Builders of sheet-metal bending cells buy the handling side ready-made and set it in front of their own press brakes. They need a six-axis robot arm on a floor track, with a vacuum gripper. It takes blanks from a stack, holds them through the bend and sets them down, so that one operator can mind several presses. The longest press has a 3.2 m table. The builder supplies the control cabinet and often hangs a gripper of his own on the arm.

Oil mist and scale settle on everything, and shop floors are rarely flat. A worn wrist must come off on site without cables being pulled back through the arm.

The maker is a machine shop. Its longest milling travel is 2.4 m, and it has no staff for deburring by hand.

| Item | Target or limit |
|---|---|
| Load at the tool face, gripper included | 45 kg |
| Reach, swing axis to wrist centre | 2200 mm |
| Travel along the press | at least 2700 mm, at 0.5 m/s or more |
| Supplied gripper | dry steel blanks up to 20 kg, in any attitude |
| Turning of the blank about the tool axis | at least ±300°, air and signals connected |
| Tool face | ISO 9409-1-100-6-M8 |
| Air | 6 bar, 8 mm hose |
| Power loss | the arm holds its load in any pose |
| Control fault (ISO 10218-1) | swing, shoulder and elbow cannot run past their ranges |
| Track's floor space | 5.2 m x 1.25 m |
| Floor out of level | up to 25 mm, on concrete |
| Mass without cabinet | 1400 kg |
| Volume | 300 sets a year |
| Cost to make, without cabinet | about €30,000 |

# The design

**What 45 kg at full stretch asks**

The worst pose is the arm stretched level. The load hangs at the tool face, about 2.15 m from the shoulder axis J2, and gives 45 × 9.81 × 2.15 = 950 N m. The links bring this to about 2100 N m, an estimate until the castings are weighed. When J2 accelerates at its 5500 N m peak, the track feels that plus the arm's weight ahead of the swing axis, some 6 kN m of tilting moment. These two numbers size the shoulder and the bed.

**Carrying a tilting arm along the press**

Two size 35 profile rails lie 500 mm apart, so 6 kN m becomes 12 kN up on one rail and down on the other. With the weight, the loaded rail sees about 15 kN. Each rail stands on a 100 x 140 x 8 tube, with sleepers at most 625 mm apart.

The carriage is driven by a module 3 rack. A ball screw loses: with 40 mm lead it turns at 750 rpm for 0.5 m/s, and to stay clear of whipping over 3.5 m it must be over 50 mm thick. That is 54 kg of ground screw, against 20 kg of rack. The 2 kW motor, a 10:1 gearbox and a 36 mm pitch radius give 9.55 × 10 × 0.9 / 0.036 = 2400 N. On about 550 kg that is some 4 m/s², before friction and the motor's own inertia. A shim over the drive bracket is ground at assembly to set the mesh.

The bed is made in two halves of 2150 mm because the milling travel ends at 2400. Each half is welded and stress-relieved; its rail seats, rack step and joint faces are then milled in one clamping. Sixteen M16 jacks level it, each on a steel pad between two floor anchors. Bellows keep scale off rails and rack.

**A stiff upper arm and a light wrist**

The upper arm is one hollow beam beside the shoulder. A fork round the shoulder would need a second hub and bearing, and room between its legs for the J2 motor. The single beam hangs on the reducer's own angular bearings, and its hollow takes the harness. It is ductile iron, as are base and swivel: for equal stiffness, aluminium would need about 2.4 times the second moment of area.

From the elbow housing on, everything cast is A356 aluminium. A kilogram at the wrist costs J2 9.81 × 1.99 = 19.5 N m, and J2 has under 100 N m in hand at full stretch.

The J5 and J6 motors sit in the wrist. The alternative is to leave them at the elbow and run concentric shafts and bevel gears through the forearm. That would save about 44 N m at J2 (3.1 kg moved in by 0.89 m and 1.5 kg by 1.12 m), less the shafts' own weight. The cost aim decides against it: the gears would have to be cut and shimmed for every set, while a belt and two bought strain wave units need neither.

**Six drives against their loads**

J1 carries no weight when level; its 3 kW motor and 141:1 cycloidal reducer give 1600 N m for acceleration. J2 has the same motor at 185:1. The motor could give 14.3 × 185 × 0.85 = 2250 N m, so the reducer's 2200 is the limit, against about 2100. J3 gives 1000 N m against about 930. Full stretch is therefore a pose to pass through, not to work in.

J4 gives 210 N m through a spur pair and a hollow 81:1 reducer. Its bearing takes 2000 N m of tilting, against about 650 at rest. When J2 or J3 accelerates at its peak this can come close to the rating, which is to be tested. J5 gives 178 N m, enough for 45 kg at about 390 mm from its axis. J6 gives 87 N m. The rotary union's seals take perhaps 10 of that, which leaves 45 kg at 175 mm off the axis while turning.

**Lines that must turn with the joints**

A hollow J1 reducer would push its motor aside and add a gear pair. Instead the motor stands on the axis, and three cables and the air hose roll in a U below the reducer, inside the base. A conduit climbs through the hollow upper arm, and the wrist's leads pass through the hollow J4 reducer.

The gripper's air and signals are harder. A slack hose wraps round the 82 mm gripper post within one turn, whatever its length. A through-bore rotary union with slip rings therefore stands round the post. A forked sheet arm holds its stator to the tilting wrist. A coil under the forearm takes up J4, and a bow beside the wrist takes up J5.

**Stopping an arm that has run away**

J1, J2 and J3 each end on a 32 mm pin of soft S355, 3° past the range. A rigid stop would pass the blow to a casting or a reducer. The pin bends over at 32³ / 6 × 345 = 1.9 kN m. J2's peak puts 5500 / 0.164 = 33.5 kN on it over some 40 mm, or 1.3 kN m, so the drive alone leaves at most a slight set. A crash bends it, and it is then replaced. Buffers stand 10 mm past the track's stroke.

**A gripper with its own rating**

Six 80 mm cups seal on 76 mm and pull 1633 N at 60 kPa. With friction of 0.5 and a safety of 2 they hold 41 kg upright. Cups of 60 mm would pull 887 N and hold 22 kg, but leave an upright blank of 20 kg only 1.3 m/s² for lifting and braking. The outer ribs stand 158 mm from the middle one, which keeps the cups' edges within 230 mm of the tool axis, clear of the hose that hangs behind. More cups would serve oiled sheet, but would add size and weight to every set.

**Making 300 sets**

Sand casting suits the hollow links at this volume: the patterns are spread over hundreds of parts, and milling is limited to seats and faces. Castings carry 3 mm of stock and, in general, 1.5° of draft. At J1 to J3 the bores for reducer and motor are cut in one set-up. Hood, trays and harness bracket are laser-cut and folded from 4 mm sheet. The gripper's plate and profiles are cut aluminium; the J4 gears, trunnion and tool flange are turned steel, and the gears are then hobbed and hardened. Long sheet edges are broken on the machine and small pieces are tumbled. Motors, reducers, rails, rack, chain, union and cups are bought.

**Building it and taking the wrist off**

The bed is bolted together, levelled, and fitted with rails and rack. Carriage and drive follow, then base and swivel as one unit, upper arm, elbow, forearm, wrist and gripper. The wrist is built on a bench. Twelve M6 screws hold it to the forearm, and its four leads end in plugs under the cable-side cover. It comes off with its drives in place once the gripper's hose and lead are unplugged at the union and their clamps opened. Pin seats across each joint set the zeros.

**Checked against the brief**

- Load, 45 kg: not shown yet. At rest, stretched level, with the load at the face, J2 is asked about 2100 of its 2200 N m and J3 about 930 of 1000, on estimated masses. On those, the load's centre may lie on the tool axis within about 150 mm of the face, where J3 reaches its rating. If the weighed castings use up the margin, their walls must be thinned or the drives enlarged. Off-axis loads are limited as above. Duty at full stretch is to be tested.
- Reach: met, 215 + 900 + √(1070² + 185²) = 2201 mm.
- Travel and speed: met, 3000 mm and 600 mm/s.
- Gripper: met by calculation for a centred dry blank of 20 kg at rest. Swinging an upright blank is to be tested. With 20 kg upright, a safety of 2 leaves 1633 × 0.5 / 2 / 20 − 9.81 = 10.6 m/s² for lifting and braking. In the worst attitude, with the blank under the cups and 27° from upright, it leaves 1633 / 2 / 20 / √5 − 9.81 = 8.4, so the instructions hold programmed moves with such a blank to 8 m/s². The hardest stop can exceed that and has to be measured; if the blank slips in it, the cups must be larger still. Oiled or heavier blanks need a larger gripper.
- Holding through the bend: open; the blank's path and speed at the press must be worked out against the axes' speeds.
- Turning: met, ±360°. Some hose clearances are only 5 to 7 mm and are to be tested.
- Tool face and air: met, with six M8 threads on a 100 mm circle round a 63 mm pilot, and 8 mm hose through a union rated for 10 bar.
- Power loss: met for the arm by the brakes' ratings. J2 holds 24 × 185 = 4440 N m and J3 16 × 141 = 2256, against about 2100 and 930. J4 holds 389, J5 384 and J6 150, each above its drive's rated torque. How long the ejector's check valve keeps a blank on the cups is to be tested. The ejector's suction valve stands open without current, so that it keeps pulling while the air line has pressure and the blank can be propped; one that closes would leave the blank to the check valve alone.
- Control fault: missed as worded. The stops act 3° past the ranges, and a run into them at full speed and load bends the J1 pin by an estimated 38°, J2's by 25° and J3's by 11°, so the axis turns a little further still. That they bring the arm to rest is to be tested by a crash. The brief sets no angles, so the ranges stated to the cell builder must run to where the bent pins held the axes in that crash; the programmed travel stays as it is, since a shorter one at J2 would cost reach.
- Floor space: met, 4.70 x 1.10 m.
- Floor out of level: met, 30 mm of jack travel.
- Oil mist and scale: not shown. Bellows cover the track, but the elbow's motor bay is open at the side, and a protection class has still to be set for motors and plugs.
- Mass: about 1300 kg estimated, 750 for the bed with trays, rails and rack and 550 on it. That is too near 1400 to call met and is to be weighed; if it runs over, sleepers and trays must be thinner.
- Wrist exchange: met by the plugs and clamps.
- No hand deburring: missed in part. Short ends, and edges that no spindle reaches, are still brushed by hand. This work goes to an outside deburring shop, whose price per set has still to be asked.
- Milling travel: met, 2150 mm for the bed's halves and 2350 for the chain trays, whose edges are broken on the machine.
- Volume: served by sand castings and bought drives; output is to be tested.
- Cost: not costed. Sand castings, the welded bed and motors in the wrist serve it, but parts and hours have still to be priced against the €30,000.

One more weak spot is the J1 motor's seat, cut to within 2 mm of the shoulder walls that carry the arm. Their stress at peak is estimated at 120 MPa and is to be tested.

The model that follows has only the programmed ranges. The castings and the bed must be weighed, the set costed, the blank's path through the bend worked out, the protection class set, the crash run and the stated ranges set by it, and the hardest stop measured with a 20 kg blank on the cups, before the design is released; the price of the deburring can be settled alongside.

design.py (build123d, millimetres) builds the pieces and their assembly, and ends with product, the parts list, where each made piece names the folder of its shop programs. Its other words: bodies: what moves as one, the first standing still; joins: how the copies of a body hold; joints: a tree, each at 0 in the pose drawn; loops: pins that close a linkage; couples: gears, screws, belts and cables; cables: drawn only; order: each copy with the way it comes from, and how far; show: about six seconds of the product at work; stands: false if it is held, hung or bolted down; mounted: what a wall, door or bench holds; slings: cloth or cord fast to two bodies; yearly: how many are made in a year; spec: the ratings, loads, sizes and flows of such a product; drives: what moves each axis; tools: tool points with their payload. Part 1 of 5:

FILE: design.py
"""Six-axis press brake tending robot, 45 kg and 2200 mm, on a floor track, with a vacuum gripper."""

import math
from bisect import bisect
from collections import namedtuple
from functools import cache
from itertools import accumulate

from build123d import *


# ---------------------------------------------------------------- axes and pose
FOOT_Z = 275  # top of the carriage
SHOULDER_X, SHOULDER_Z = 215, 560
UPPER_ARM = 900
ELBOW_RISE, FOREARM = 185, 1070
FLANGE_X = 166
CARRIAGE_X, STROKE = -250, 3000
J1_HOME = 90  # the arm faces the press
Q1, Q2, Q3, Q5 = 34, 18, 4.5, 67.5
J1_RANGE, J2_RANGE, J3_RANGE, OVERRUN = (-160, 160), (-70, 95), (-190, 65), 3  # the stops stand that far past each end

# ---------------------------------------------------------------- standard parts
SLIP = 0.04  # off a spigot in its H7 bore
EASY = 0.1  # off a large spigot whose bore is milled
RUN = 0.2  # between the parts of a unit that turn on each other
LEAD_IN, KEY_PLAY = 0.5, 0.3
SEAL_LEAD_IN = (1.5, 30)  # length and angle, where an O-ring enters a bore
SQUEEZE = 0.4  # off a cable's diameter in its clamp
PIN, PIN_L, ZERO_DEPTH = 5, 12, 4  # the small dowels, and the seats for the pin gauge that zeroes an axis
# A diamond pin clocks a piece that a spigot or a round dowel centres. Its two lands lie across the line between them, whose length may then stray by 0.11 either way
DIAMOND_LAND, DIAMOND_PLAY, DIAMOND_PRESS = 0.2, 0.05, 0.02  # a land's width as a share of the diameter; off the head's diameter; on the shank's, which is p6
DIAMOND_PINS = {(5, 12): (6, 1.5), (6, 28): (10, 4.7), (8, 18): (10, 6), (8, 22): (12, 7), (10, 22): (12, 11), (12, 24): (14, 18)}  # diameter and length: the shank's length, grams
PITCH = {3: 0.5, 4: 0.7, 5: 0.8, 6: 1, 8: 1.25, 10: 1.5, 12: 1.75, 16: 2, 20: 2.5}
TAP_DRILL = {3: 2.5, 4: 3.3, 5: 4.2, 6: 5, 8: 6.8, 10: 8.5, 12: 10.2, 16: 14, 20: 17.5}
CLEAR = {3: 3.4, 4: 4.5, 5: 5.5, 6: 6.6, 8: 9, 10: 11, 12: 13.5, 16: 17.5, 20: 22}
CAP_HEAD = {3: (5.5, 2.5), 4: (7, 3), 5: (8.5, 4), 6: (10, 5), 8: (13, 6), 10: (16, 8), 12: (18, 10), 16: (24, 14), 20: (30, 17)}  # ISO 4762: head, key
NUT = {10: (16, 5), 16: (24, 14.8)}  # ISO 4035 M10, ISO 4032 M16: across flats, height
THIN_NUT_H = 8  # ISO 4035 M16 x 1
SUNK_HEAD = 13.44  # ISO 10642 M6
WASHER = {5: (5.3, 10, 1), 6: (6.4, 17, 3)}  # ISO 7089 M5, DIN 7349 M6: bore, outside, thickness
LUG_T, LUG_L, LUG_BARREL = 1, 22, 6  # ring terminal M6
CONTACT_WASHER = (6.1, 14, 0, 1.3)  # serrated, NF E 25-511 M6: bore, outside, from, to
SPOT_FACE = {4: 8, 5: 10, 6: 11, 8: 15, 10: 18, 12: 20, 20: 36}
KEY = {14: (5, 2), 19: (6, 2.5), 24: (8, 3)}  # DIN 6885: width, height above the shaft

Holes = namedtuple("Holes", "face spots d depth kind sink over fine", defaults=("plain", None, 0, None))
Holes.__doc__ = "A pattern of holes under a face whose z points out of the metal. kind: plain, blind, countersunk, reamed, tapped or tapped through; sink: a counterbore (d, depth); over: metal above the face; fine: a fine thread's pitch."


def ring(circle, count, start=0):
    return tuple((circle / 2 * math.cos(a := math.radians(start + 360 * k / count)), circle / 2 * math.sin(a)) for k in range(count))


def corners(x, y, at=(0, 0)):
    return tuple((at[0] + i * x, at[1] + j * y) for i, j in ((1, 1), (-1, 1), (-1, -1), (1, -1)))


def row(first, step, count, y=0):
    return tuple((first + k * step, y) for k in range(count))


def from_behind(holes):
    """The same through holes, entered from their other end."""
    return holes._replace(face=holes.face * Pos(0, 0, -holes.depth) * DOWN, spots=tuple((x, -y) for x, y in holes.spots), sink=None, over=0)


def zero_seat(face):
    """One of the two pin seats that stand in line across a joint at its zero"""
    return Holes(face, ((0, 0),), PIN, ZERO_DEPTH, "reamed", over=3)


UP, DOWN = Rot(0, 0, 0), Rot(180, 0, 0)
LEFT, RIGHT = Rot(-90, 0, 0), Rot(90, 0, 0)  # z along +y, -y
AHEAD, BACK = Rot(0, 90, 0), Rot(0, -90, 0)  # z along +x, -x

# AC servo motors with 24 V brake and multi-turn absolute encoder: flange at z = 0, shaft toward -z
Motor = namedtuple("Motor", "name side pilot pilot_h circle screw shaft shaft_l flange stator brake encoder end_screw")
MOTOR_3KW = Motor("Motor 3 kW", 130, 110, 6, 145, 8, 24, 55, 12, 135, 52, 35, 8)  # its brake holds 24 x 185 = 4440 N m at J2, twice what 45 kg at full reach ask
MOTOR_2KW = Motor("Motor 2 kW", 130, 110, 6, 145, 8, 24, 55, 12, 100, 45, 35, 8)
MOTOR_750 = Motor("Motor 750 W", 80, 70, 3, 90, 5, 19, 35, 8, 80, 34, 22, 6)
MOTOR_400 = Motor("Motor 400 W", 60, 50, 3, 70, 4, 14, 30, 7, 64, 30, 20, 5)
ELBOW_PLUG = (26, 30, 34)  # diameter, stand-off, length
FLAT_PLUG = (9, 14, 20)  # height, width, length

# Reducers: output face at z = 0, z toward the motor
Reducer = namedtuple("Reducer", "name output barrel flange flange_from flange_to pilot_to length case_circle case_count case_screw out_circle out_count out_screw seat ratio")
MAIN = Reducer("J2 reducer", 200, 226, 264, 34, 58, 84, 106, 244, 16, 10, 160, 12, 12, 136, 185)
SWIVEL_GEAR = MAIN._replace(name="J1 reducer", ratio=141)  # the same frame
ELBOW_GEAR = Reducer("J3 reducer", 146, 168, 200, 24, 42, 62, 82, 184, 12, 8, 112, 12, 10, 111, 141)
TILT_GEAR = Reducer("J5 reducer", 80, 113, 138, 30, 42, 46, 46, 125, 12, 5, 58, 12, 6, 30, 120)
FLANGE_GEAR = Reducer("J6 reducer", 63, 86, 107, 22, 34, 44, 44, 96, 8, 5, 42, 8, 6, 54, 100)
HUB_RECESS, HUB_RELIEF = 6, 8  # the output's spigot in its link; the hollow behind it
# Grease goes in on one side of a cycloidal reducer and out on the other: a port by the motor, and one from the hub's hollow, which an O-ring in the output face seals
HUB_RINGS, HUB_CORD, HUB_GROOVE = {MAIN.output: 128, ELBOW_GEAR.output: 85}, 3, (4, 2.3)  # the ring's bore for each output; the groove's width and depth
CASE_SET_BACK = 8
INPUT_SLEEVE, INPUT_PINION = (38, 10, 62), (26, 88)  # diameter, and distances below the motor's flange
WAVE_D, WAVE_OUT = 40, 18  # wave generator; thickness of a strain wave unit's output
FLANGE_GEAR_PILOT, TILT_GEAR_COVER, TILT_INPUT_NECK, TILT_INPUT_END = 67, 90, 30, 64
ROLL_FLANGE, ROLL_FLANGE_T, ROLL_SPIGOT, ROLL_SPIGOT_L, ROLL_WEB, ROLL_CASE, ROLL_CASE_TO, ROLL_PILOT = 170, 40, 110, 5, 12, 140, 58, 100  # hollow cycloidal unit, size 170: its bearing carries forearm, wrist and load
ROLL_INPUT, ROLL_INPUT_TO, ROLL_BORE, ROLL_RATIO = 70, 76, 46, 81
ROLL_OUT_SPOTS, ROLL_CASE_SPOTS, ROLL_INPUT_SPOTS = ring(156, 12, 15), ring(122, 12, 15), ring(58, 6)
STOCK = 3  # on machined faces of castings
DRAFT = 1.5
# J1 to J3 each end on a pin of S355, which bends over the 35 to 45 between its socket and what it strikes, and is renewed after a crash
# With 45 kg at full speed and reach, J1 bends it by 38 degrees (1240 J), J2 by 25 (820 J) and J3 by 11 (360 J); it stays engaged to 60.
STOP_D, STOP_IN, STOP_OUT, STOP_GROOVE, STOP_SCREW_Z, STOP_SCREW_L = 32, 56, 64, (27, 9), -46, 12


def stop_holes(mouth, wall, over=0):
    """A stop pin's socket, and the thread through the wall on its +x side for the set screw that keeps it in."""
    return Holes(mouth, ((0, 0),), STOP_D, STOP_IN, "blind", over=over), Holes(mouth * Pos(STOP_D / 2 + wall, 0, STOP_SCREW_Z) * AHEAD, ((0, 0),), 8, wall + 1, "tapped through", over=4)


def stop_angle(radius):
    """From an end of a range to the face that the pin strikes."""
    return OVERRUN + math.degrees(math.asin(STOP_D / 2 / radius))


# ---------------------------------------------------------------- track
BED_HALF, RAIL_Y = 2150, 250
TRAY_Y, TRAY_W, TRAY_H, TRAY_FROM = -590, 210, 105, -2550  # two trays in a row carry the chain's loop over the whole stroke, and its cables on to the bed's end
SLEEPER_W, SLEEPER_T, SLEEPER_FROM, SLEEPER_TO = 120, 20, TRAY_Y + TRAY_W / 2, 380
SLEEPER_XS = (125, 750, 1375, 2000)
# The bed is levelled on M16 jacks, drawn as at the floor's highest spot: each can lift 30 more. Two M16 anchors beside each jack draw it down on a steel pad,
# which spreads their 30 kN to 6 MPa on the concrete; sleepers and trays are then grouted
JACK_L, JACK_YS, ANCHOR_X, LEVELLING_PAD, PAD_GAP = 70, (345, -420), 35, (SLEEPER_W, 80, 15), 5
SLEEPER_Z = LEVELLING_PAD[2] + PAD_GAP
BEAM_W, BEAM_H, BEAM_WALL, BEAM_R = 100, 140, 8, 16
BEAM_TOP = SLEEPER_Z + SLEEPER_T + BEAM_H
TIE_W, TIE_WALL, TIE_R, TIE_XS, TIE_Z = 80, 5, 10, (440, 1050, 1660), 115
SPLICE_T, SPLICE_SIDE, SPLICE_Z, END_T = 18, 148, 100, 10  # the bed's halves meet in a square plate on each beam
SPLICE_Y, SPLICE_BOLT_X = RAIL_Y - (SPLICE_SIDE - BEAM_W) / 2, SPLICE_SIDE / 2 - 24
SPLICE_RELIEF = (14, 1)  # height and depth, along the joint face's upper and lower edge: the cutter runs out in it
BEAM_L, TIE_L = BED_HALF - SPLICE_T - END_T, 2 * RAIL_Y - BEAM_W
PAD_W, PAD_T, PAD_L, PAD_GROOVE = 60, 25, 1920, 2
RAIL_W, RAIL_H, RAIL_L, RAIL_SINK = 34, 29, 3800, 12  # profile rail, size 35
RAIL_Z = BEAM_TOP + PAD_T - PAD_GROOVE
PAD_SEAT = (-RAIL_W / 2 - 1, RAIL_W / 2)  # a rail lies against one shoulder and is free of the other
BLOCK_W, BLOCK_L, BLOCK_H, BLOCK_X = 100, 112, 48, 190
CARRIAGE_L, CARRIAGE_W, CARRIAGE_T, REBATE_W, REBATE_D = 530, 800, 24, 22, 14
RACK_MODULE, RACK_W, RACK_H, RACK_L, RACK_Y, RACK_Z, PINION_TEETH = 3, 30, 30, 3500, -335, 123, 24
STRIP_W, STRIP_H, STRIP_L, STRIP_Z, STRIP_STEP = 30, 60, RACK_L // 2, 85, 10  # its shoulder ends 2 below the pinion's tips
PINION_R = RACK_MODULE * PINION_TEETH / 2
DRIVE_X, DRIVE_Z = -128, RACK_Z + RACK_H - RACK_MODULE + PINION_R
BRACKET_W, BRACKET_T, BRACKET_Y, BRACKET_DROP = 190, 20, -376, 66
SHIM_T, RACK_BACKLASH = 3, 0.05  # the shim over the drive bracket is ground at assembly, by up to 1 either way, to give this backlash
BRACKET_TOP = FOOT_Z - CARRIAGE_T - SHIM_T - DRIVE_Z
GEARBOX_SIDE, GEARBOX_D, GEARBOX_L, GEARBOX_PILOT, GEARBOX_SHAFT, GEARBOX_RATIO = 120, 115, 100, 80, 32, 10
SPLINE_TEETH, SPLINE_ROOT, GEARBOX_SHOULDER = 24, 29.5, 40  # DIN 5480 32 x 1.25
PINION_FROM, PINION_FLOOR = RACK_Y - RACK_W / 2 - BRACKET_Y, 6
POST_W, POST_T, POST_TOP, BUFFER_D, BUFFER_L, BUFFER_Z = 100, 25, 228, 50, 45, 203  # for 18 kN, a run into the buffer at full speed
DOG_L, DOG_W, DOG_H = 80, 50, 66
BELLOWS_HEM, PLEATS, FOLD, FABRIC = 110, 38, 47, 1.5  # 76 folds of 47 draw out to 3570; the stroke asks 3400
FRAME_T, FRAME_BAND = 3, 41
VALLEY = FRAME_BAND - 2  # the pleats' inner folds, below the frame's edge; they clear the rails and the rack
SHEET_T, SHEET_R = 4, 4
HOOD_FROM, HOOD_TO, HOOD_FRONT, HOOD_HEM, HOOD_SIDE_TO = -262, 216, -670, 120, -405
HOOD_TOP, HOOD_BACK = FOOT_Z - REBATE_D + SHEET_T, REBATE_W - CARRIAGE_W / 2 - 1
WINDOW_W, WINDOW_SILL, WINDOW_BACK, WINDOW_R = 110, 140, -636, 20
LINK_PITCH, LINK_H, LINK_INSIDE, LINK_PLATE, LINK_BAR, LINK_PIN, CLIP = 87, 56, 104, 5, 5, 20, (70, 28, 2)
TRAY_L = (BED_HALF - TRAY_FROM) // 2
TROUGH_W, WALL_H, WALL_L, WALL_FOOT = 133, 2 * LINK_H, 1650, 26  # four walls in the trays guide the chain with 4.6 of side play
WALL_XS, TROUGH_TO = [TRAY_FROM + (k + 0.5) * WALL_L for k in range(2)], TRAY_FROM + 2 * WALL_L
SHELF_FROM, SHELF_TAB, SHELF_PLAY, WALL_SLOTS = -338, 30, 0.3, row(-720, 480, 4)  # beyond the chain's fixed end its upper run glides on a shelf, whose tabs lie in slots of the walls
LID_L, LID_W, LID_LIP = BED_HALF - TROUGH_TO, TRAY_W - 2 * SHEET_T, 30  # closes the tray beyond the chain's reach
CHAIN_START, CHAIN_END_Z = (-473, SHEET_T + LINK_H / 2), 284
CHAIN_HEADINGS = [180] * 14 + [163, 140, 114, 87, 58, 28] + [-4, -10, -11, -10, -10, -9, -8, -6, -5, -3]
CHAIN_ARM_L, CHAIN_ARM_W, CHAIN_ARM_LIP, CHAIN_ARM_LEG = 160, 150, 28, 70
CHAIN_ARM_TOP = CHAIN_END_Z - LINK_H / 2


def chain_pins():
    """The pins of the drag chain from its fixed end; the last link rises or falls to the bracket."""
    pins, headings = [CHAIN_START], list(CHAIN_HEADINGS)
    for k in range(len(headings) + 1):
        x, z = pins[-1]
        if k == len(headings):
            headings.append(math.degrees(math.asin((CHAIN_END_Z - z) / LINK_PITCH)))
        pins.append((x + LINK_PITCH * math.cos(math.radians(headings[k])), z + LINK_PITCH * math.sin(math.radians(headings[k]))))
    return pins, headings


PINS, HEADINGS = chain_pins()
ANCHOR_GRIP, BRACKET_GRIP, CHAIN_BRACKET_L = -20, 160, 185
ANCHOR_SPOTS, CHAIN_BRACKET_SPOTS = corners(12, 36, (ANCHOR_GRIP, 0)), corners(12, 36, (BRACKET_GRIP, 0))
LANES = ((38, 25), (10, 25), (-11, 13), (-23.5, 8), (-35, 11), (-46, 7))  # place across the chain and diameter of each cable
ANCHOR_PAIR = row(-ANCHOR_X, 2 * ANCHOR_X, 2)
LEVELLING_PAD_HOLES = Holes(Pos(0, 0, LEVELLING_PAD[2]), ANCHOR_PAIR, 18, LEVELLING_PAD[2])
SLEEPER_ANCHORS = Holes(Pos(0, 0, SLEEPER_T), tuple((x, y) for y in JACK_YS for x, _ in ANCHOR_PAIR), LEVELLING_PAD_HOLES.d, SLEEPER_T)
SLEEPER_JACKS = Holes(Pos(0, 0, SLEEPER_T), tuple((0, y) for y in JACK_YS), 16, SLEEPER_T, "tapped through")
SLEEPER_TAPS = Holes(Pos(0, SLEEPER_FROM, SLEEPER_T / 2) * RIGHT, row(-30, 60, 2), 8, 16, "tapped")
SLEEPER_EARTH = Holes(Pos(0, -472, SLEEPER_T), ((0, 0),), 6, SLEEPER_T, "tapped through")  # in a patch that is masked from the paint
WALL_HOLES = Holes(Pos(0, 0, SHEET_T), row(-750, 500, 4, 85), CLEAR[5], SHEET_T)
LID_TAPS = [Holes(Pos(0, 0, TRAY_H - 21) * side * Pos(0, 0, LID_W / 2), row(-600, 600, 3), 5, SHEET_T, "tapped through") for side in (LEFT, RIGHT)]
SLEEPERS = {s: [Pos(s * x, 0, SLEEPER_Z) for x in SLEEPER_XS] for s in (-1, 1)}
WALLS = [Pos(x, TRAY_Y, SHEET_T) * Rot(0, 0, turn) for x in WALL_XS for turn in (0, 180)]
LID, CHAIN_ANCHOR = Pos(BED_HALF - LID_L / 2, TRAY_Y, 0), Pos(CHAIN_START[0] + LINK_PITCH, TRAY_Y, CHAIN_START[1]) * Rot(0, 180, 0)
CHAIN_ANCHOR_HOLES = Holes(Pos(0, 0, LINK_H / 2 - SHEET_T) * DOWN, ANCHOR_SPOTS, CLEAR[6], SHEET_T)


def on_tray(holes, *frames):
    """Where the screws of other pieces meet a tray, from its left end and its middle line; each tray has the holes of both."""
    places = [(frame * holes.face * Pos(x, y, 0)).position for frame in frames for x, y in holes.spots]
    return tuple(((p.X - TRAY_FROM) % TRAY_L, p.Y - TRAY_Y) for p in places)


TRAY_HOLES = Holes(Pos(0, LID_W / 2, SLEEPER_Z + SLEEPER_T / 2) * RIGHT, tuple((x, 0) for x, _ in on_tray(SLEEPER_TAPS, *SLEEPERS[-1], *SLEEPERS[1])), CLEAR[8], SHEET_T)
TRAY_LID_HOLES = [Holes(Pos(TRAY_L - LID_L / 2, 0, 0) * taps.face * Pos(0, 0, SHEET_T), taps.spots, CLEAR[5], SHEET_T) for taps in LID_TAPS]
TRAY_TAPS = [Holes(Pos(0, 0, SHEET_T), on_tray(holes, *frames), m, SHEET_T, "tapped through") for m, holes, frames in ((5, WALL_HOLES, WALLS), (6, CHAIN_ANCHOR_HOLES, [CHAIN_ANCHOR]))]
SPLICE_HOLES = Holes(Pos(0, 0, SPLICE_T), ((SPLICE_BOLT_X, 38), (SPLICE_BOLT_X, -38)), CLEAR[16], SPLICE_T)
SPLICE_DOWELS = Holes(Pos(0, 0, SPLICE_T), ((SPLICE_BOLT_X, 0),), 12, SPLICE_T, "reamed")
FRAME_SPOTS = tuple((x, FOOT_Z - CARRIAGE_T / 2) for x, _ in row(-330, 220, 4))
END_TAPS = Holes(Pos(0, 0, END_T), FRAME_SPOTS, 6, END_T, "tapped through")
FRAME_HOLES = Holes(Pos(0, 0, FRAME_T), FRAME_SPOTS, CLEAR[6], FRAME_T)
PAD_TAPS = Holes(Pos(0, 0, PAD_T - PAD_GROOVE), row(40, 80, 24), 8, 15, "tapped")  # a size 35 rail's pitch
RAIL_HOLES = Holes(Pos(0, 0, RAIL_H), tuple((s * x, 0) for s in (-1, 1) for x, _ in PAD_TAPS.spots), CLEAR[8], RAIL_H, sink=(14, RAIL_SINK))
STRIP_TAPS = Holes(Pos(0, STRIP_STEP - STRIP_W, RACK_Z + 11 - STRIP_Z) * RIGHT, row(62.5, 125, 14), 8, 12, "tapped")  # a module 3 rack's pitch
RACK_HOLES = Holes(Pos(0, -RACK_W / 2, 11) * RIGHT, tuple((s * x, 0) for s in (-1, 1) for x, _ in STRIP_TAPS.spots), CLEAR[8], RACK_W, sink=(14, 9))
POST_TAP = Holes(Pos(0, 0, POST_T), ((0, BUFFER_Z),), 10, POST_T, "tapped through")
BLOCK_TAPS = Holes(Pos(0, 0, BLOCK_H), corners(31, 41), 10, 18, "tapped")
BLOCK_SPOTS = corners(BLOCK_X, RAIL_Y)
CARRIAGE_BLOCK_HOLES = Holes(UP, tuple((a + x, b + y) for a, b in BLOCK_SPOTS for x, y in BLOCK_TAPS.spots), CLEAR[10], CARRIAGE_T, sink=(SPOT_FACE[10], 11))
BRACKET_TAPS = Holes(Pos(0, BRACKET_TOP, BRACKET_T / 2) * LEFT, ((-82, 0), (-58, 0), (58, 0), (82, 0)), 8, 18, "tapped")
CARRIAGE_DRIVE_HOLES = Holes(UP, tuple((DRIVE_X + x, BRACKET_Y + BRACKET_T / 2) for x, _ in BRACKET_TAPS.spots), CLEAR[8], CARRIAGE_T, sink=(SPOT_FACE[8], 9))
GEARBOX_SPOTS = ring(110, 4, 45)
BRACKET_HOLES = Holes(Pos(0, 0, BRACKET_T), GEARBOX_SPOTS, CLEAR[8], BRACKET_T, sink=(SPOT_FACE[8], 9))
DOG_TAPS = Holes(UP, ((-22, 0), (22, 0)), 10, 20, "tapped")
CARRIAGE_DOG_HOLES = Holes(UP, DOG_TAPS.spots, CLEAR[10], CARRIAGE_T, sink=(SPOT_FACE[10], 11))
TRACK_ZERO_AT = (80, 24)  # at mid-stroke a pin drops through the carriage into the rear rail's pad
PAD_ZERO = zero_seat(Pos(*TRACK_ZERO_AT, PAD_T))
CARRIAGE_ZERO = Holes(Pos(0, RAIL_Y, 0), (TRACK_ZERO_AT,), PIN, CARRIAGE_T, "reamed")
MANIFOLD, MANIFOLD_PORTS = (110, 20, 16), row(-32, 16, 5)  # grease nipples for the four blocks and the rack's brush, under the rear edge
MANIFOLD_TAPS = Holes(Pos(0, CARRIAGE_W / 2 - MANIFOLD[1], -CARRIAGE_T) * DOWN, ((-48, 0), (48, 0)), 5, 12, "tapped")
BRUSH_TAP = Holes(Pos(DRIVE_X + 100, RACK_Y, -CARRIAGE_T) * DOWN, ((0, 0),), 8, 14, "tapped")
BRUSH_L, BRUSH_STUD = FOOT_Z - CARRIAGE_T - RACK_Z - RACK_H, 12
HOOD_SPOTS = row(-240, 145, 4, REBATE_W / 2 - CARRIAGE_W / 2 - 1)
CARRIAGE_HOOD_TAPS = Holes(Pos(0, 0, -REBATE_D), HOOD_SPOTS, 5, CARRIAGE_T - REBATE_D, "tapped through")
CARRIAGE_END_TAPS = [Holes(Rot(0, 0, turn) * Pos(0, -CARRIAGE_L / 2, -FOOT_Z) * RIGHT, FRAME_SPOTS, 6, 12, "tapped") for turn in (90, -90)]
HOOD_HOLES = Holes(Pos(0, 0, HOOD_TOP), HOOD_SPOTS, CLEAR[5], SHEET_T)
HOOD_TOP_HOLE = Holes(Pos(0, 0, HOOD_TOP), ((14, -560),), 16, SHEET_T)
CHAIN_ARM_SPOTS = corners(48, 12, (-TRAY_Y, CHAIN_ARM_TOP - 42))
HOOD_ARM_HOLES = Holes(Pos(HOOD_FROM, 0, 0) * Rot(0, 0, -90) * RIGHT, CHAIN_ARM_SPOTS, CLEAR[6], SHEET_T)
CHAIN_ARM_HOLES = Holes(HOOD_ARM_HOLES.face * Pos(0, 0, SHEET_T), CHAIN_ARM_SPOTS, CLEAR[6], SHEET_T)
CHAIN_BRACKET_HOLES = Holes(Pos(round(PINS[-1][0]) - CARRIAGE_X, TRAY_Y, CHAIN_ARM_TOP), CHAIN_BRACKET_SPOTS, CLEAR[6], SHEET_T)

# ---------------------------------------------------------------- base
FOOT_SIDE, FOOT_T, FOOT_R, BASE_D, BASE_H, BASE_WALL, BASE_FLOOR = 436, 28, 34, 412, 225, 14, 24
PEDESTAL_D, PEDESTAL_TOP = 226, 25
BOX_W, BOX_H, BOX_Y, BOX_WINDOW, BOX_MID = 320, 160, -240, (276, 100), 84
J1_Z = 213
J1_FRAME = Pos(0, 0, J1_Z)
FOOT_SPOTS, FOOT_DOWEL_SPOTS = corners(185, 185), ((-130, 196), (130, -196))  # a round dowel and a diamond pin
FOOT_HOLES = Holes(Pos(0, 0, FOOT_T), FOOT_SPOTS, CLEAR[20], FOOT_T, sink=(SPOT_FACE[20], 2))
FOOT_DOWELS = Holes(DOWN, tuple((x, -y) for x, y in FOOT_DOWEL_SPOTS), 12, 14, "reamed")
CARRIAGE_FOOT_TAPS = Holes(UP, FOOT_SPOTS, 20, CARRIAGE_T, "tapped through")
CARRIAGE_DOWELS = Holes(UP, FOOT_DOWEL_SPOTS, 12, 14, "reamed")
LOOP, LOOP_LOW, LOOP_HIGH, CLAMP_ANGLE, CLAMP_R = ((175, 20), (155, 17), (139, 13), (128, 8)), 46, 210, 5, 160  # radius and diameter of the cables round J1
LOOP_BEND = 66  # the U rolls half as far as J1 turns: with the stop pin bent, 58 degrees back from here and 114 on
CLAMP_H, CLAMP_FOOT = LOOP_LOW - BASE_FLOOR, (40, 56, 4)
GUIDE_AT, GUIDE_HALF, GUIDE_RADII, GUIDE_TOP = Rot(0, 0, -83), 72, (118, 181), 194  # the shelf on which the loop's upper run glides
GUIDE_TABS, TAB_R, TAB_W, TAB_DROP, TAB_SCREW_Z = [Rot(0, 0, turn) for turn in (-62, 0, 62)], 190, 24, 30, 174
TAB_TAPS = [Holes(tab * Pos(TAB_R, 0, TAB_SCREW_Z) * AHEAD, ((0, 0),), 6, SHEET_T, "tapped through") for tab in GUIDE_TABS]
BASE_GUIDE_HOLES = [Holes(GUIDE_AT * taps.face * Pos(0, 0, BASE_WALL + 1), taps.spots, CLEAR[6], BASE_WALL + 1, "countersunk", over=1) for taps in TAB_TAPS]
BASE_EARTH = Holes(Pos(-80, -134, BASE_FLOOR + 3) * Rot(0, 0, 150), ((0, 0),), 6, BASE_FLOOR + 3, "tapped through", (20, 2))  # its spot face is masked from the paint
CLAMP_TAPS = Holes(Rot(0, 0, CLAMP_ANGLE) * Pos(0, 0, BASE_FLOOR), ((CLAMP_R, 19), (CLAMP_R, -19)), 6, BASE_FLOOR, "tapped through")
BOX_FACE = Pos(0, BOX_Y, BOX_MID) * RIGHT
PLATE_W, PLATE_H = 312, 136
PLATE_SPOTS = corners(147, 59) + ((0, 59), (0, -59))
BOX_TAPS = Holes(BOX_FACE, PLATE_SPOTS, 5, 10, "tapped")
SOCKET_SPOTS, SOCKET, SOCKET_CUT, PLUG = row(-104, 74, 3, 4), (43, 93, 28), (35, 65), (43, 73, 52)  # heavy-duty connectors, size 10B, three modules each
SOCKET_SCREWS = corners(16, 41.5)
PLUG_OUTLET, PLUG_OUTLET_L, PLUG_GLAND = Pos(0, -20, 60) * Rot(50, 0, 0), 36, 36  # M32 gland
PLATE_HOLES = Holes(Pos(0, 0, SHEET_T), PLATE_SPOTS, CLEAR[5], SHEET_T)
PLATE_TAPS = Holes(Pos(0, 0, SHEET_T), tuple((a + x, b + y) for a, b in SOCKET_SPOTS for x, y in SOCKET_SCREWS), 4, SHEET_T, "tapped through")
AIR_SPOT, AIR_D, AIR_THREAD, AIR_ENDS = (118, 33), 8, 16, (-26, 12)  # bulkhead union M16 x 1 for 8 mm hose
PLATE_AIR = Holes(Pos(0, 0, SHEET_T), (AIR_SPOT,), AIR_THREAD + 0.5, SHEET_T)
BOARD_W, BOARD_H, BOARD_T, BOARD_AT, BOARD_SPACER = 60, 44, 1.6, (106, -18), 8
BOARD_SPOTS, BOARD_OUT, HOLDER_SPOTS = corners(26, 18), (-14, 16), ((-23.25, 6), (23.25, -6))
CELL_COVER, CELL_COVER_SPOTS = (68, 70), ((0, 28), (0, -28))  # the cell comes out on it, and the sockets stay in place
CELL_COVER_HOLES = Holes(Pos(0, 0, SHEET_T), CELL_COVER_SPOTS, CLEAR[4], SHEET_T)
CELL_COVER_TAPS = Holes(Pos(0, 0, SHEET_T), BOARD_SPOTS, 3, SHEET_T, "tapped through")
PLATE_COVER_TAPS = Holes(Pos(*BOARD_AT, SHEET_T), CELL_COVER_SPOTS, 4, SHEET_T, "tapped through")
J1_ZERO_ANGLE = 45
BASE_ZERO = zero_seat(Rot(0, 0, J1_HOME + J1_ZERO_ANGLE) * Pos(BASE_D / 2 - 2, 0, BASE_H - 10) * AHEAD)


def case_taps(gear, frame, depth):
    return Holes(frame * Pos(0, 0, gear.flange_to) * DOWN, ring(gear.case_circle, gear.case_count, 180 / gear.case_count), gear.case_screw, depth, "tapped")


def motor_taps(motor, seat, depth, kind="tapped"):
    return Holes(seat, ring(motor.circle, 4, 45), motor.screw, depth, kind)


def hub_holes(gear, frame, grip, over):
    return Holes(frame * Pos(0, 0, -grip) * DOWN, ring(gear.out_circle, gear.out_count, 180 / gear.out_count), CLEAR[gear.out_screw], grip, sink=(SPOT_FACE[gear.out_screw], 0), over=over)


def hub_dowel(gear, frame):
    return Holes(frame, ((gear.out_circle / 2, 0),), gear.out_screw - 2, 12, "reamed")


def relief(gear):
    """The diameter of the cast hollow in the middle of a hub."""
    return gear.out_circle - 3.5 * gear.out_screw


def hub_jacks(frame, thick, spots=ring(relief(MAIN) - 30, 4, 45)):
    """Plugged threads that press a link off its reducer, and let the grease out of the upper arm's hubs"""
    return Holes(frame * Pos(0, 0, -HUB_RELIEF), spots, 10, thick - HUB_RELIEF, "tapped through")


BASE_HUB_HOLES, BASE_HUB_DOWEL, BASE_JACKS = hub_holes(MAIN, J1_FRAME, PEDESTAL_TOP, 4), hub_dowel(MAIN, J1_FRAME), hub_jacks(J1_FRAME, PEDESTAL_TOP + 2)
# J1 drains from under its reducer, through a rib under the pedestal's roof and a pipe between the loop's two runs, to a plug in the base's side
DRAIN_D, DRAIN_R, DRAIN_Z, DRAIN_RIB, DRAIN_FROM, DRAIN_L, DRAIN_THREAD = 9, 44, 174, 20, PEDESTAL_D / 2 + 2, 90, (10, 8)
DRAIN_TAP = Holes(Pos(DRAIN_FROM, 0, DRAIN_Z) * AHEAD, ((0, 0),), DRAIN_THREAD[0], DRAIN_THREAD[1] + 4, "tapped", fine=1)
J1_DRAIN = (Holes(Pos(BASE_D / 2, 0, DRAIN_Z) * AHEAD, ((0, 0),), 22, BASE_WALL + 1, over=1), Holes(DRAIN_TAP.face, ((0, 0),), DRAIN_D, DRAIN_FROM - DRAIN_R + 3, "blind"), DRAIN_TAP,
            Holes(BASE_JACKS.face, ((DRAIN_R, 0),), DRAIN_D - 1, J1_Z - HUB_RELIEF - DRAIN_Z, "blind"))

# ---------------------------------------------------------------- swivel
SKIRT_Z, DECK_Z, DECK_T, DECK_BAND, SWIVEL_R, TAIL_R, TAIL_FOOT_R, TAIL_ANGLE, SWIVEL_WALL = 228, 335, 12, 18, 211, 262, 224, 35, 12
BOSS_D, MOTOR_PAD_D = 276, 172
DRUM_R, DRUM_FACE, J2_Y = 142, -96, -108
SHOULDER_SECTIONS = ((-94, 7), (-86, 1), (-60, 0), (-30, 1), (0, 9), (14, 22), (21, 42))  # y, inset of the side outline
SHOULDER_HEEL, SHOULDER_TOE, MOTOR_WELL, WELL_SHIFT = -50, 200, 72, 50
J1_SEAT_GAP, J1_SEAT_R = 2, 25  # the J1 motor's face ends in a round corner, short of the shoulder's walls, which carry the arm
SHOULDER_POCKET = ((92, 348), (180, 348), (232, 402), (160, 420), (92, 468))
NOTCH_X, NOTCH_Y, NOTCH_Z = (15, 175), -142, 268
HATCH_X, HATCH, HATCH_PAD, HATCH_PAD_R, HATCH_TOP, PAD_DRAFT = -184, (64, 130), (100, 170), 14, 339, 5
EYE_SPOTS, EYE_PAD_D = ((-112, -112), (100, 124)), 40
LUG_ANGLE, LUG_W, LUG_R, LUG_Z = -30, 68, 252, 262
J1_STOP_R, J1_POST = 226, (196, 229, 222)  # the post on the connector box: from, to and top
J1_STOP = stop_holes(Rot(0, 0, LUG_ANGLE) * Pos(J1_STOP_R, 0, LUG_Z) * Rot(0, 0, 90) * DOWN, 17)
J2_STOP_R, J2_STOP_ANGLE, J2_LUG_R, J2_LUG_YS = 164, 24, 180, (-94, -44)  # the pin stands in the upper arm, and the drum has a lug for each end
J2_LUG_TAILS = ((34, 130), (30, 100))  # for each lug, the length of its head and of its foot
SWIVEL_ZEROS = [zero_seat(at * AHEAD) for at in (Rot(0, 0, J1_ZERO_ANGLE) * Pos(SWIVEL_R - 4, 0, SKIRT_Z + 10), Pos(SHOULDER_X + DRUM_R - 1, DRUM_FACE + 14, SHOULDER_Z))]
CONDUIT_D, SADDLE_W, SADDLE_H, SADDLE_FOOT, SADDLE_SPOTS = 34.5, 24, 26, 4, ((28, 0), (-28, 0))  # the conduit's clamps
CARRIER_ANGLE, CARRIER_R, CARRIER_Z, CARRIER_TOP = -102, 192, LOOP_HIGH + CLAMP_H, 321  # the bracket that carries the loop's moving end and the conduit's start
CARRIER_AT = Rot(0, 0, CARRIER_ANGLE)
CARRIER_TAPS = Holes(Pos(0, 0, CARRIER_Z) * DOWN, CLAMP_TAPS.spots, 6, SHEET_T, "tapped through")
CARRIER_HOLES = Holes(Pos(CARRIER_R, 0, 284) * AHEAD, SADDLE_SPOTS, CLEAR[6], SHEET_T)
SWIVEL_CARRIER_HOLES = [Holes(CARRIER_AT * CARRIER_HOLES.face * Pos(0, 0, wall), (spot,), CLEAR[6], wall, "countersunk", over=1) for spot, wall in zip(SADDLE_SPOTS, (16, 18))]
J2_FRAME = Pos(SHOULDER_X, J2_Y, SHOULDER_Z) * LEFT
J1_CASE_TAPS, J2_CASE_TAPS = case_taps(MAIN, J1_FRAME, 20), case_taps(MAIN, J2_FRAME, 20)
J1_MOTOR_TAPS, J2_MOTOR_TAPS = (motor_taps(MOTOR_3KW, frame * Pos(0, 0, MAIN.seat), 15) for frame in (J1_FRAME, J2_FRAME))  # blind, so that no grease passes the O-ring
HATCH_SPOTS = corners(41, 68)
HATCH_TAPS = Holes(Pos(HATCH_X, 0, HATCH_TOP), HATCH_SPOTS, 5, 10, "tapped")
HATCH_HOLES = Holes(Pos(0, 0, SHEET_T), HATCH_SPOTS, CLEAR[5], SHEET_T)
HATCH_OUTLETS = Holes(Pos(0, 0, SHEET_T), ((0, -20), (0, 20)), 30, SHEET_T)
EYE_TAPS = Holes(Pos(0, 0, HATCH_TOP), EYE_SPOTS, 16, 30, "tapped")
J1_PORT = Holes(Pos(0, 0, DECK_Z), ((-20, 97),), 10, DECK_T, "tapped through")  # for grease
J2_PORT = Holes(J2_FRAME * Pos(0, 0, 98) * Rot(0, 0, 15) * Pos(DRUM_R - 4, 0, 0) * AHEAD, ((0, 0),), 10, 34, "tapped through", over=3)
SIDE_PORT = Holes(Rot(0, 0, -109) * Pos(SWIVEL_R - 1, -128, 312) * AHEAD, ((0, 0),), 12, 20, "tapped through", over=3)
JUNCTION, JUNCTION_NECK, JUNCTION_SCREWS = (58, 120, 50), 8, ((0, 54), (0, -54))  # harness connector block
HATCH_JUNCTION_TAPS = Holes(Pos(0, 0, SHEET_T), JUNCTION_SCREWS, 4, SHEET_T, "tapped through")

# ---------------------------------------------------------------- upper arm: along z, rows of (z, x0, x1, -y inner, -y outer, fullness, parting)
ARM_PLANE, ARM_PARTING, J3_Y = Plane((0, 0, 0), (0, 0, 1), (0, -1, 0)), 128, -102
ARM_ROWS = [(z, -w, w, inner, outer, (3.2, 4), ARM_PARTING) for z, w, inner, outer in (
    (-128, 128, 105, 165), (20, 128, 105, 184), (130, 116, 107, 212), (260, 102, 112, 222), (450, 87, 114, 221),
    (640, 79, 112, 210), (720, 79, 107, 190), (800, 82, 101, 154), (880, 86, 99, 142), (986, 86, 99, 140))]
ARM_ROOM_ROWS = [(z, -w, w, inner, outer, (3, 3.5), mid) for z, w, inner, outer, mid in (
    (75, 52, 146, 182, 160), (120, 74, 140, 196, 156), (185, 96, 121, 207, 142), (260, 91, 122, 212, 140), (450, 76, 124, 211, 140),
    (640, 68, 122, 200, 138), (720, 67, 117, 179, 134), (790, 54, 112, 146, 128))]
SCOOP_D, SCOOP_FLOOR, J2_GRIP, J2_HUB_D = 200, 140, 30, 224
DISH_D, DISH_FLOOR, DISH_BOSS, J3_GRIP, J3_HUB_D = 136, 129, (52, 6), 24, 160
MOUTH_Z, MOUTH, MOUTH_FLOOR = 722, (98, 112), 140
SCOOP_MOUTH_Z, SCOOP_MOUTH_D, SCOOP_MOUTH_FLOOR = 78, 132, 165
ARM_PADS, ARM_PAD = ((200, 222), (610, 216)), (66, 24)
J2_STOP, J2_STOP_WELL, J2_STOP_BOSS = stop_holes(Rot(0, J2_STOP_ANGLE, 0) * Pos(0, -ARM_PARTING, J2_STOP_R) * Rot(0, -J2_STOP_ANGLE, 0) * LEFT, 20), (42, 64), 64  # the well gives the pin room to bend
J2_STOP_FLAT, J2_STOP_FLAT_AT = (44, 30, 14, 12), J2_STOP[1].face * Rot(0, 2 * DRAFT, 0) * Pos(7, 0, 0)  # cast into the flank, so that the set screw's drill starts square: length, width, radius, depth
ARM_SADDLE_TAPS = [Holes(Pos(0, -y, z) * RIGHT, SADDLE_SPOTS, 6, 10, "tapped") for y, z in ((146, 118), (ARM_PARTING, 684))]
ARM_EARTH = Holes(Pos(-28, -ARM_PARTING, MOUTH_Z) * RIGHT * Rot(0, 0, 80), ((0, 0),), 6, 12, "tapped", (16, 1))  # its spot face is masked from the paint
ARM_ZEROS = [zero_seat(Pos(ARM_ROWS[0][2] - 1, -ARM_PARTING, 0) * AHEAD), zero_seat(Pos(ARM_ROWS[-1][1] + 1, -ARM_PARTING, UPPER_ARM) * BACK)]
ARM_J2, ARM_J3 = Pos(0, J2_Y, 0) * LEFT, Pos(0, J3_Y, UPPER_ARM) * LEFT
ARM_J2_HOLES, ARM_J2_DOWEL = hub_holes(MAIN, ARM_J2, J2_GRIP, 4), hub_dowel(MAIN, ARM_J2)
ARM_J3_HOLES, ARM_J3_DOWEL = hub_holes(ELBOW_GEAR, ARM_J3, J3_GRIP, 5), hub_dowel(ELBOW_GEAR, ARM_J3)
ARM_JACKS = [hub_jacks(ARM_J2, SCOOP_FLOOR + J2_Y), hub_jacks(ARM_J3, DISH_FLOOR + DISH_BOSS[1] + J3_Y, ((0, 0),))]
ARM_PAD_TAPS = [Holes(Pos(0, -y, z) * RIGHT, ((-20, 0), (20, 0)), 6, 16, "tapped through") for z, y in ARM_PADS]

# ---------------------------------------------------------------- elbow: along x, rows of (x, z0, z1, -y left, -y right, fullness, parting)
ELBOW_PLANE, ELBOW_FRONT, ELBOW_WALL, ELBOW_BULKHEAD = Plane((0, 0, 0), (1, 0, 0), (0, -1, 0)), 220, 8, 22
ELBOW_ROWS = [(-30, 114, 172, -14, 62, 3, 0), (4, 113, 232, -34, 80, 3.5, 0), (48, 106, 290, -62, 88, 4, 0), (95, 96, 312, -84, 91, 5, 0), (160, 89, 314, -92, 92, 6, 0), (ELBOW_FRONT + 2 * STOCK, 89, 314, -92, 92, 6, 0)]
ELBOW_DRUM_R, ELBOW_FACE, WEB_Y = 111, -92, -82
WEB = ((-22, 166), (190, 166), (205, 98), (142, 54))
OPENING_AT, OPENING = (130, 200), (120, 136)
BAY_W, BAY_Z = 92, (148, 304)  # the way in for the J4 motor
J3_FRAME = Pos(0, J3_Y, 0) * LEFT
J3_CASE_TAPS = case_taps(ELBOW_GEAR, J3_FRAME, 20)
J3_MOTOR_TAPS = motor_taps(MOTOR_2KW, J3_FRAME * Pos(0, 0, ELBOW_GEAR.seat), 15)
J3_PORT = Holes(J3_FRAME * Pos(0, 0, 75) * Rot(0, 0, -135) * Pos(ELBOW_DRUM_R - 1, 0, 0) * AHEAD, ((0, 0),), 10, 34, "tapped through", over=3)
J3_STOP_Y, J3_STOP_BOSS, ARM_NECK = WEB_Y - 2, 68, 83  # the upper arm's edges, that far from its middle, strike the pin
J3_STOP_R = (ARM_NECK + STOP_D / 2) / math.sin(math.radians((J3_RANGE[1] - J3_RANGE[0]) / 2 + OVERRUN))

J3_STOP = stop_holes(Rot(0, -sum(J3_RANGE) / 2 - 90, 0) * Pos(J3_STOP_R, J3_STOP_Y, 0) * RIGHT * Rot(0, 0, -60), 19)
WEB_RIB, WEB_RIB_Z = (84, 10, 3), 134
ELBOW_MOUNTS = [Holes(Pos(x, y, z) * RIGHT, ((0, 0),), 10, 14, "tapped through", over=3) for x, y, z in ((34, WEB_Y, 118), (168, -88, 282))]  # plugged threads for the user's brackets
ELBOW_ZERO = zero_seat(Pos(3 - ELBOW_DRUM_R, WEB_Y, 0) * BACK)
NOSE = Pos(ELBOW_FRONT, 0, ELBOW_RISE) * Rot(0, 0, 90) * RIGHT  # on the J4 axis: x to the left, y up, z ahead
NOSE_SPOTS, NOSE_DOWEL_SPOTS = corners(70, 72) + ((58, 108), (-58, 108)), ((80, 40), (-80, -40))  # the dowels
NOSE_TAPS = Holes(NOSE, NOSE_SPOTS, 8, ELBOW_BULKHEAD, "tapped through")
NOSE_DOWELS = Holes(NOSE, NOSE_DOWEL_SPOTS, 6, 10, "reamed")
ELBOW_SADDLE = Pos(ELBOW_FRONT - ELBOW_BULKHEAD, -62, 194) * BACK
ELBOW_SADDLE_HOLES = Holes(ELBOW_SADDLE * Pos(0, 0, -ELBOW_BULKHEAD) * DOWN, SADDLE_SPOTS, CLEAR[6], ELBOW_BULKHEAD, sink=(SPOT_FACE[6], 7))
ELBOW_OUTLET = Holes(Pos(166, 32, 89) * DOWN, ((0, 0),), 40, 14, over=2)  # the J3 motor's plugs pass it
GROMMET_WAYS = ((-7, 10), (8, 6))  # place and diameter of each lead

# J4 drive, in the frame of the nose
NOSE_W, NOSE_FROM, NOSE_TO, NOSE_R, NOSE_PLATE_T = 186, -96, 128, 30, 10
SPUR_MODULE, SPUR_PINION, SPUR_WHEEL, BACKLASH = 1.5, 40, 60, 0.1
SPUR_CENTRES = SPUR_MODULE * (SPUR_PINION + SPUR_WHEEL) / 2
CASE_FLANGE_TO, CASE_HUMP_TO, CHAMBER_TO, CHAMBER_D, CHAMBER_TOP_D, SHROUD_D, SHROUD_TO = 40, 54, 40, 146, 72, 183, 108
FOREARM_ROOT = 330
ROLL_Z = FOREARM_ROOT - ELBOW_FRONT
ROLL_FRAME = Pos(0, 0, ROLL_Z) * DOWN
PINION_HUB, PINION_TEETH_Z, WHEEL_TEETH_Z, WHEEL_HUB = (36, 4), (16, 33), (18, 33), (78, 37)
PINION_SET_SCREW = Holes(Pos(PINION_HUB[0] / 2, 0, 10) * AHEAD, ((0, 0),), 5, 10, "tapped through")
WHEEL_HOLES = Holes(Pos(0, 0, WHEEL_TEETH_Z[0]) * DOWN, ROLL_INPUT_SPOTS, CLEAR[4], 16)
TUBE_D, TUBE_BORE, TUBE_FLANGE, TUBE_FLANGE_T, TUBE_L = 42, 35, 68, 5, 120
TUBE_TRACK = 100  # from here to its end the tube is hardened to 55 HRC and plunge-ground, for the seal's lip
TUBE_SEAL = (TUBE_D - 0.8, 55, -ROLL_SPIGOT_L, 7 - ROLL_SPIGOT_L)  # DIN 3760 42 x 55 x 7 in the reducer's output, with its lip as it stands free
FACE_RINGS, FACE_CORD, FACE_GROOVE = (((0, SPUR_CENTRES), 74), ((0, 0), 46)), 1.5, (2.1, 1.15)  # O-rings under the motor and the tube: place and bore; the groove's width and depth
TUBE_SPOTS = ring(59, 4, 45)
TUBE_HOLES = Holes(Pos(0, 0, -TUBE_FLANGE_T) * DOWN, TUBE_SPOTS, CLEAR[4], TUBE_FLANGE_T)
NOSE_PLATE_HOLES = Holes(Pos(0, 0, NOSE_PLATE_T), NOSE_SPOTS, CLEAR[8], NOSE_PLATE_T)
NOSE_PLATE_DOWELS = Holes(Pos(0, 0, NOSE_PLATE_T), NOSE_DOWEL_SPOTS, 6, NOSE_PLATE_T, "reamed")
NOSE_PLATE_MOTOR_TAPS = motor_taps(MOTOR_750, Pos(0, SPUR_CENTRES, NOSE_PLATE_T), NOSE_PLATE_T, "tapped through")
NOSE_PLATE_TUBE_TAPS = Holes(Pos(0, 0, NOSE_PLATE_T), TUBE_SPOTS, 4, NOSE_PLATE_T, "tapped through")
CASE_HOLES = Holes(Pos(0, 0, CASE_FLANGE_TO), NOSE_SPOTS, CLEAR[8], CASE_FLANGE_TO - NOSE_PLATE_T, sink=(SPOT_FACE[8], 2))
CASE_DOWELS = Holes(Pos(0, 0, NOSE_PLATE_T) * DOWN, tuple((x, -y) for x, y in NOSE_DOWEL_SPOTS), 6, 10, "reamed")
CASE_ROLL_HOLES = Holes(Pos(0, 0, CHAMBER_TO) * DOWN, ROLL_CASE_SPOTS, CLEAR[6], ROLL_Z - ROLL_CASE_TO - CHAMBER_TO)
CASE_MID = (NOSE_PLATE_T + CASE_FLANGE_TO) / 2
CASE_BELOW = Pos(0, NOSE_FROM, NOSE_PLATE_T - STOCK) * Rot(-DRAFT, 0, 0) * Pos(0, 0, CASE_MID - NOSE_PLATE_T + STOCK) * RIGHT
J4_PORTS = [Holes(face, ((0, 0),), 10, 26, "tapped through", over=1) for face in (Pos(NOSE_W / 2 - 1, -20, CASE_MID) * AHEAD, Pos(0, NOSE_FROM + 1, CASE_MID) * RIGHT)]  # the oil bath's fill and level plug, and its drain
CASE_CLAMP_TAP = Holes(CASE_BELOW * Pos(-44, 0, 0) * Rot(0, 0, 90), ((0, 0),), 6, 14, "tapped")
CASE_ZERO = zero_seat(Pos(0, SHROUD_D / 2, SHROUD_TO - 8) * LEFT)._replace(depth=8)

# ---------------------------------------------------------------- forearm: along x on the J4 axis
ROOT_D, ROOT_L, TUBE_FROM, FOREARM_D, FOREARM_WALL, COLLAR_D, COLLAR_T, FOREARM_END = 172, 26, 490, 108, 8, 136, 14, 735
WRIST_PILOT, WRIST_PILOT_L, ROOT_RECESS = 104, 5, 7
COLLAR_SPOTS = ring(122, 12, 15)
ROOT_TAPS = Holes(Pos(FOREARM_ROOT, 0, 0) * BACK, ROLL_OUT_SPOTS, 6, 17, "tapped")
ROOT_DOWEL = Holes(Pos(FOREARM_ROOT, 0, 0) * BACK, ((0, 65),), PIN, PIN_L / 2, "reamed")
COLLAR_DOWEL = Holes(Pos(FOREARM_END, 0, 0) * AHEAD, ((0, 61),), PIN, COLLAR_T, "reamed")
ROOT_ZERO = zero_seat(Pos(FOREARM_ROOT + 8, 0, ROOT_D / 2))
LINE_CLAMP, LINE_WAYS, LINE_BOSS = (20, 38, 18), ((10, AIR_D), (-10, 5)), (18, 2)  # for the gripper's hose and lead: place and diameter of each
FOREARM_CLAMP_TAP = Holes(Pos(600, 0, -FOREARM_D / 2 - LINE_BOSS[1]) * DOWN, ((0, 0),), 6, FOREARM_WALL + LINE_BOSS[1] + 1, "tapped through")
COLLAR_HOLES = Holes(Pos(FOREARM_END, 0, 0) * AHEAD, COLLAR_SPOTS, CLEAR[6], COLLAR_T)
CLIP_XS, CLIP_FOOT, LEAD_OFFSET, LEADS = (510, 635), 4, 6, ((-1, 7), (1, 6))  # the wrist's power and encoder leads: side and diameter
CLIP_TAP = Holes(Pos(CLIP_XS[0], 0, FOREARM_D / 2), ((0, 0),), 5, FOREARM_WALL + 1, "tapped through")
CLIP_HOLE = Holes(Pos(CLIP_XS[1], 0, FOREARM_D / 2), ((0, 0),), CLEAR[5], FOREARM_WALL + 1)  # its screw holds the wrist leads' clamp too
LEAD_CLAMP_TAP = Holes(Pos(0, 0, FOREARM_D / 2 - FOREARM_WALL), ((0, 0),), 5, 10, "tapped")

# ---------------------------------------------------------------- wrist: about the wrist centre
WRIST_R, WRIST_HALF, WRIST_BACK, WRIST_CORNER, WRIST_WALL = 77, 88, -300, 36, 8
NECK_X, NECK_BORE = FOREARM_END - FOREARM, 88
FORK_GAP, FORK_CROTCH, FORK_BOSS_D, FORK_BOSS_Y = 64, -125, 144, 51
BAY_FLOOR, SIDE_BAY, SIDE_BAY_BACK, SIDE_BAY_D = 74, 112, -274, 140
BELT_CENTRES, MOTOR_WINDOW, MOTOR_WINDOW_X = 200, (102, 88), -205
HAND_WINDOW = 12  # on the cable side the window is that much longer, for the fingers on the J5 motor's plugs
TAIL_SOCKET, TAIL_FOOT, TAIL_SCREWS = (24, 16, 14), (12, 36, 3), ((0, 13), (0, -13))  # the J6 motor's two tails end in keyed sockets under the cable side's cover
TAIL_SEATS = [Pos(-130, -BAY_FLOOR, 22 * side) * RIGHT for side, _ in LEADS]
TAIL_TAPS = [Holes(seat, TAIL_SCREWS, 4, 8.5, "tapped") for seat in TAIL_SEATS]
BEARING, BALL_CIRCLE, BALL_D = (95, 120, 13), 107.5, 7  # 6819-2RS C3
BEARING_Y, BEARING_SEAT, BEARING_SHOULDER = -58, BEARING[1] + 0.02, 113  # the seat is H7: the outer ring slides in it
BEARING_FLOOR = -BEARING_Y - 1  # the reducer alone sets the tilt body's place along J5
J5_FRAME = Pos(0, BAY_FLOOR - TILT_GEAR.flange_from, 0) * LEFT
J5_SEAT = Pos(-BELT_CENTRES, BAY_FLOOR, 0) * LEFT
NECK_TAPS = Holes(Pos(NECK_X, 0, 0) * BACK, COLLAR_SPOTS, 6, 14, "tapped")
NECK_DOWEL = Holes(NECK_TAPS.face, COLLAR_DOWEL.spots, PIN, PIN_L / 2, "reamed")
SPACER_L, SPACER_STUD = 50, 12  # a spacer on the neck and one on the tilt body carry the gripper's hose and lead past the belt's cover
NECK_SPACER_TAP = Holes(Pos(NECK_X + 14, COLLAR_D / 2, 0) * LEFT, ((0, 0),), 6, SPACER_STUD + 4, "tapped", (SPOT_FACE[8], 2), 2)
FORK_ZERO = zero_seat(Pos(0, FORK_GAP + 5, WRIST_R - 2))
J5_CASE_TAPS = Holes(J5_FRAME * Pos(0, 0, TILT_GEAR.flange_from), ring(TILT_GEAR.case_circle, TILT_GEAR.case_count, 15), TILT_GEAR.case_screw, 15, "tapped")
SLIDE_PLATE, SLIDE_SPOTS, SLIDE_TRAVEL = (132, 104, 8), corners(58, 41, (-3, 0)), 5
SLIDE_TAPS = Holes(J5_SEAT, SLIDE_SPOTS, 5, 10, "tapped through")
SLIDE_MOTOR_TAPS = motor_taps(MOTOR_750, Pos(0, 0, SLIDE_PLATE[2]), SLIDE_PLATE[2], "tapped through")
PULLEY_TEETH, PULLEY_D, PULLEY_Y, BELT_W, BELT_T = 36, 56.2, (92, 108), 12, 2  # HTD 5M
COVER_SECTIONS, COVER_WALL, COVER_BOSS_D = ((-STOCK, 2.2), (4, 3), (12, 5.2), (20, 11), (26, 22), (28, 34)), 4, 14  # height above the joint, inset
COVER_SPOTS = tuple((x, s * 65) for x in (-250, -160, -70) for s in (1, -1))
COVER_HOLES = Holes(Pos(0, 0, 10), COVER_SPOTS, CLEAR[5], 10, sink=(SPOT_FACE[5], 0), over=18)
COVER_FACES = [Pos(0, WRIST_HALF, 0) * LEFT, Pos(0, -WRIST_HALF, 0) * RIGHT]
COVER_TAPS = [Holes(face, COVER_SPOTS, 5, 12, "tapped") for face in COVER_FACES]

# Tilt body: x along the J6 axis
TILT_R, TILT_HALF, TILT_NECK_HALF, NOSE_D, NOSE_X, TILT_END = 58, 48, 45, 122, 76, 138
TILT_ROOM, TILT_BORE, TRUNNION_PILOT = (68, 96), 86, 70
J6_FRAME = Pos(146, 0, 0) * BACK
J6_SHOULDER = 146 - FLANGE_GEAR.seat
TILT_HUB_HOLES = hub_holes(TILT_GEAR, J5_FRAME, 7, 4)
TILT_DOWEL = Holes(J5_FRAME, ((18, 0),), PIN, PIN_L / 2, "reamed")
TILT_DATUM = Holes(J5_FRAME, ((0, 0),), 16, J5_FRAME.position.Y - TILT_ROOM[0] / 2, "reamed")  # cut with the reducer's recess; the trunnion's pilot is bored from it
TILT_ZEROS = [zero_seat(Pos(0, TILT_HALF - 9, TILT_R - 1)), zero_seat(Pos(TILT_END - 8, 0, NOSE_D / 2))]
TORQUE_ARM_W, TORQUE_ARM_T, TORQUE_ARM_Y, TORQUE_ARM_FROM, TORQUE_PLAY = 24, 3, 70, 104, 0.4  # it lies in the groove of a pad on the nose, and its fork holds the rotary union's stator
TORQUE_PAD, TORQUE_SEAT = (36, 36, 4), Pos(0, TORQUE_ARM_Y, 0) * LEFT  # length, width and corner; the groove's floor
TORQUE_TAPS = Holes(TORQUE_SEAT, row(TORQUE_ARM_FROM + 9, 18, 2), 6, TORQUE_ARM_Y - FLANGE_GEAR.flange / 2 + LEAD_IN, "tapped through")
TORQUE_ARM_HOLES = Holes(Pos(0, 0, TORQUE_ARM_T), TORQUE_TAPS.spots, CLEAR[6], TORQUE_ARM_T)
TRUNNION_FACE = Pos(0, -TILT_HALF, 0) * RIGHT
TRUNNION_CIRCLE, TRUNNION_L, TRUNNION_COLLAR, TRUNNION_BORE = 82, 27, 102, 56
TRUNNION_SPOTS = ring(TRUNNION_CIRCLE, 6)
TRUNNION_TAPS = Holes(TRUNNION_FACE, TRUNNION_SPOTS, 5, 9, "tapped")
TRUNNION_HOLES = Holes(Pos(0, 0, TRUNNION_L), TRUNNION_SPOTS, CLEAR[5], TRUNNION_L)
TRUNNION_JACKS = Holes(TRUNNION_HOLES.face, ring(TRUNNION_CIRCLE, 2, 90), 6, TRUNNION_L, "tapped through")  # they press it out, with its bearing
J6_CASE_SPOTS = ring(FLANGE_GEAR.case_circle, FLANGE_GEAR.case_count, 22.5)
J6_CASE_TAPS = Holes(Pos(J6_SHOULDER, 0, 0) * AHEAD, J6_CASE_SPOTS, 5, 9.5, "tapped")
ADAPTER_HOLES = Holes(Pos(0, 0, FLANGE_GEAR.seat), J6_CASE_SPOTS, CLEAR[5], FLANGE_GEAR.seat - FLANGE_GEAR.flange_to)
ADAPTER_TAPS = motor_taps(MOTOR_400, Pos(0, 0, FLANGE_GEAR.seat), 8, "tapped")._replace(depth=6.5)
ADAPTER_RINGS = ((ADAPTER_HOLES.face, 54), (from_behind(ADAPTER_HOLES).face, 74))  # O-rings under the motor and the reducer keep the J6 grease in: face and bore
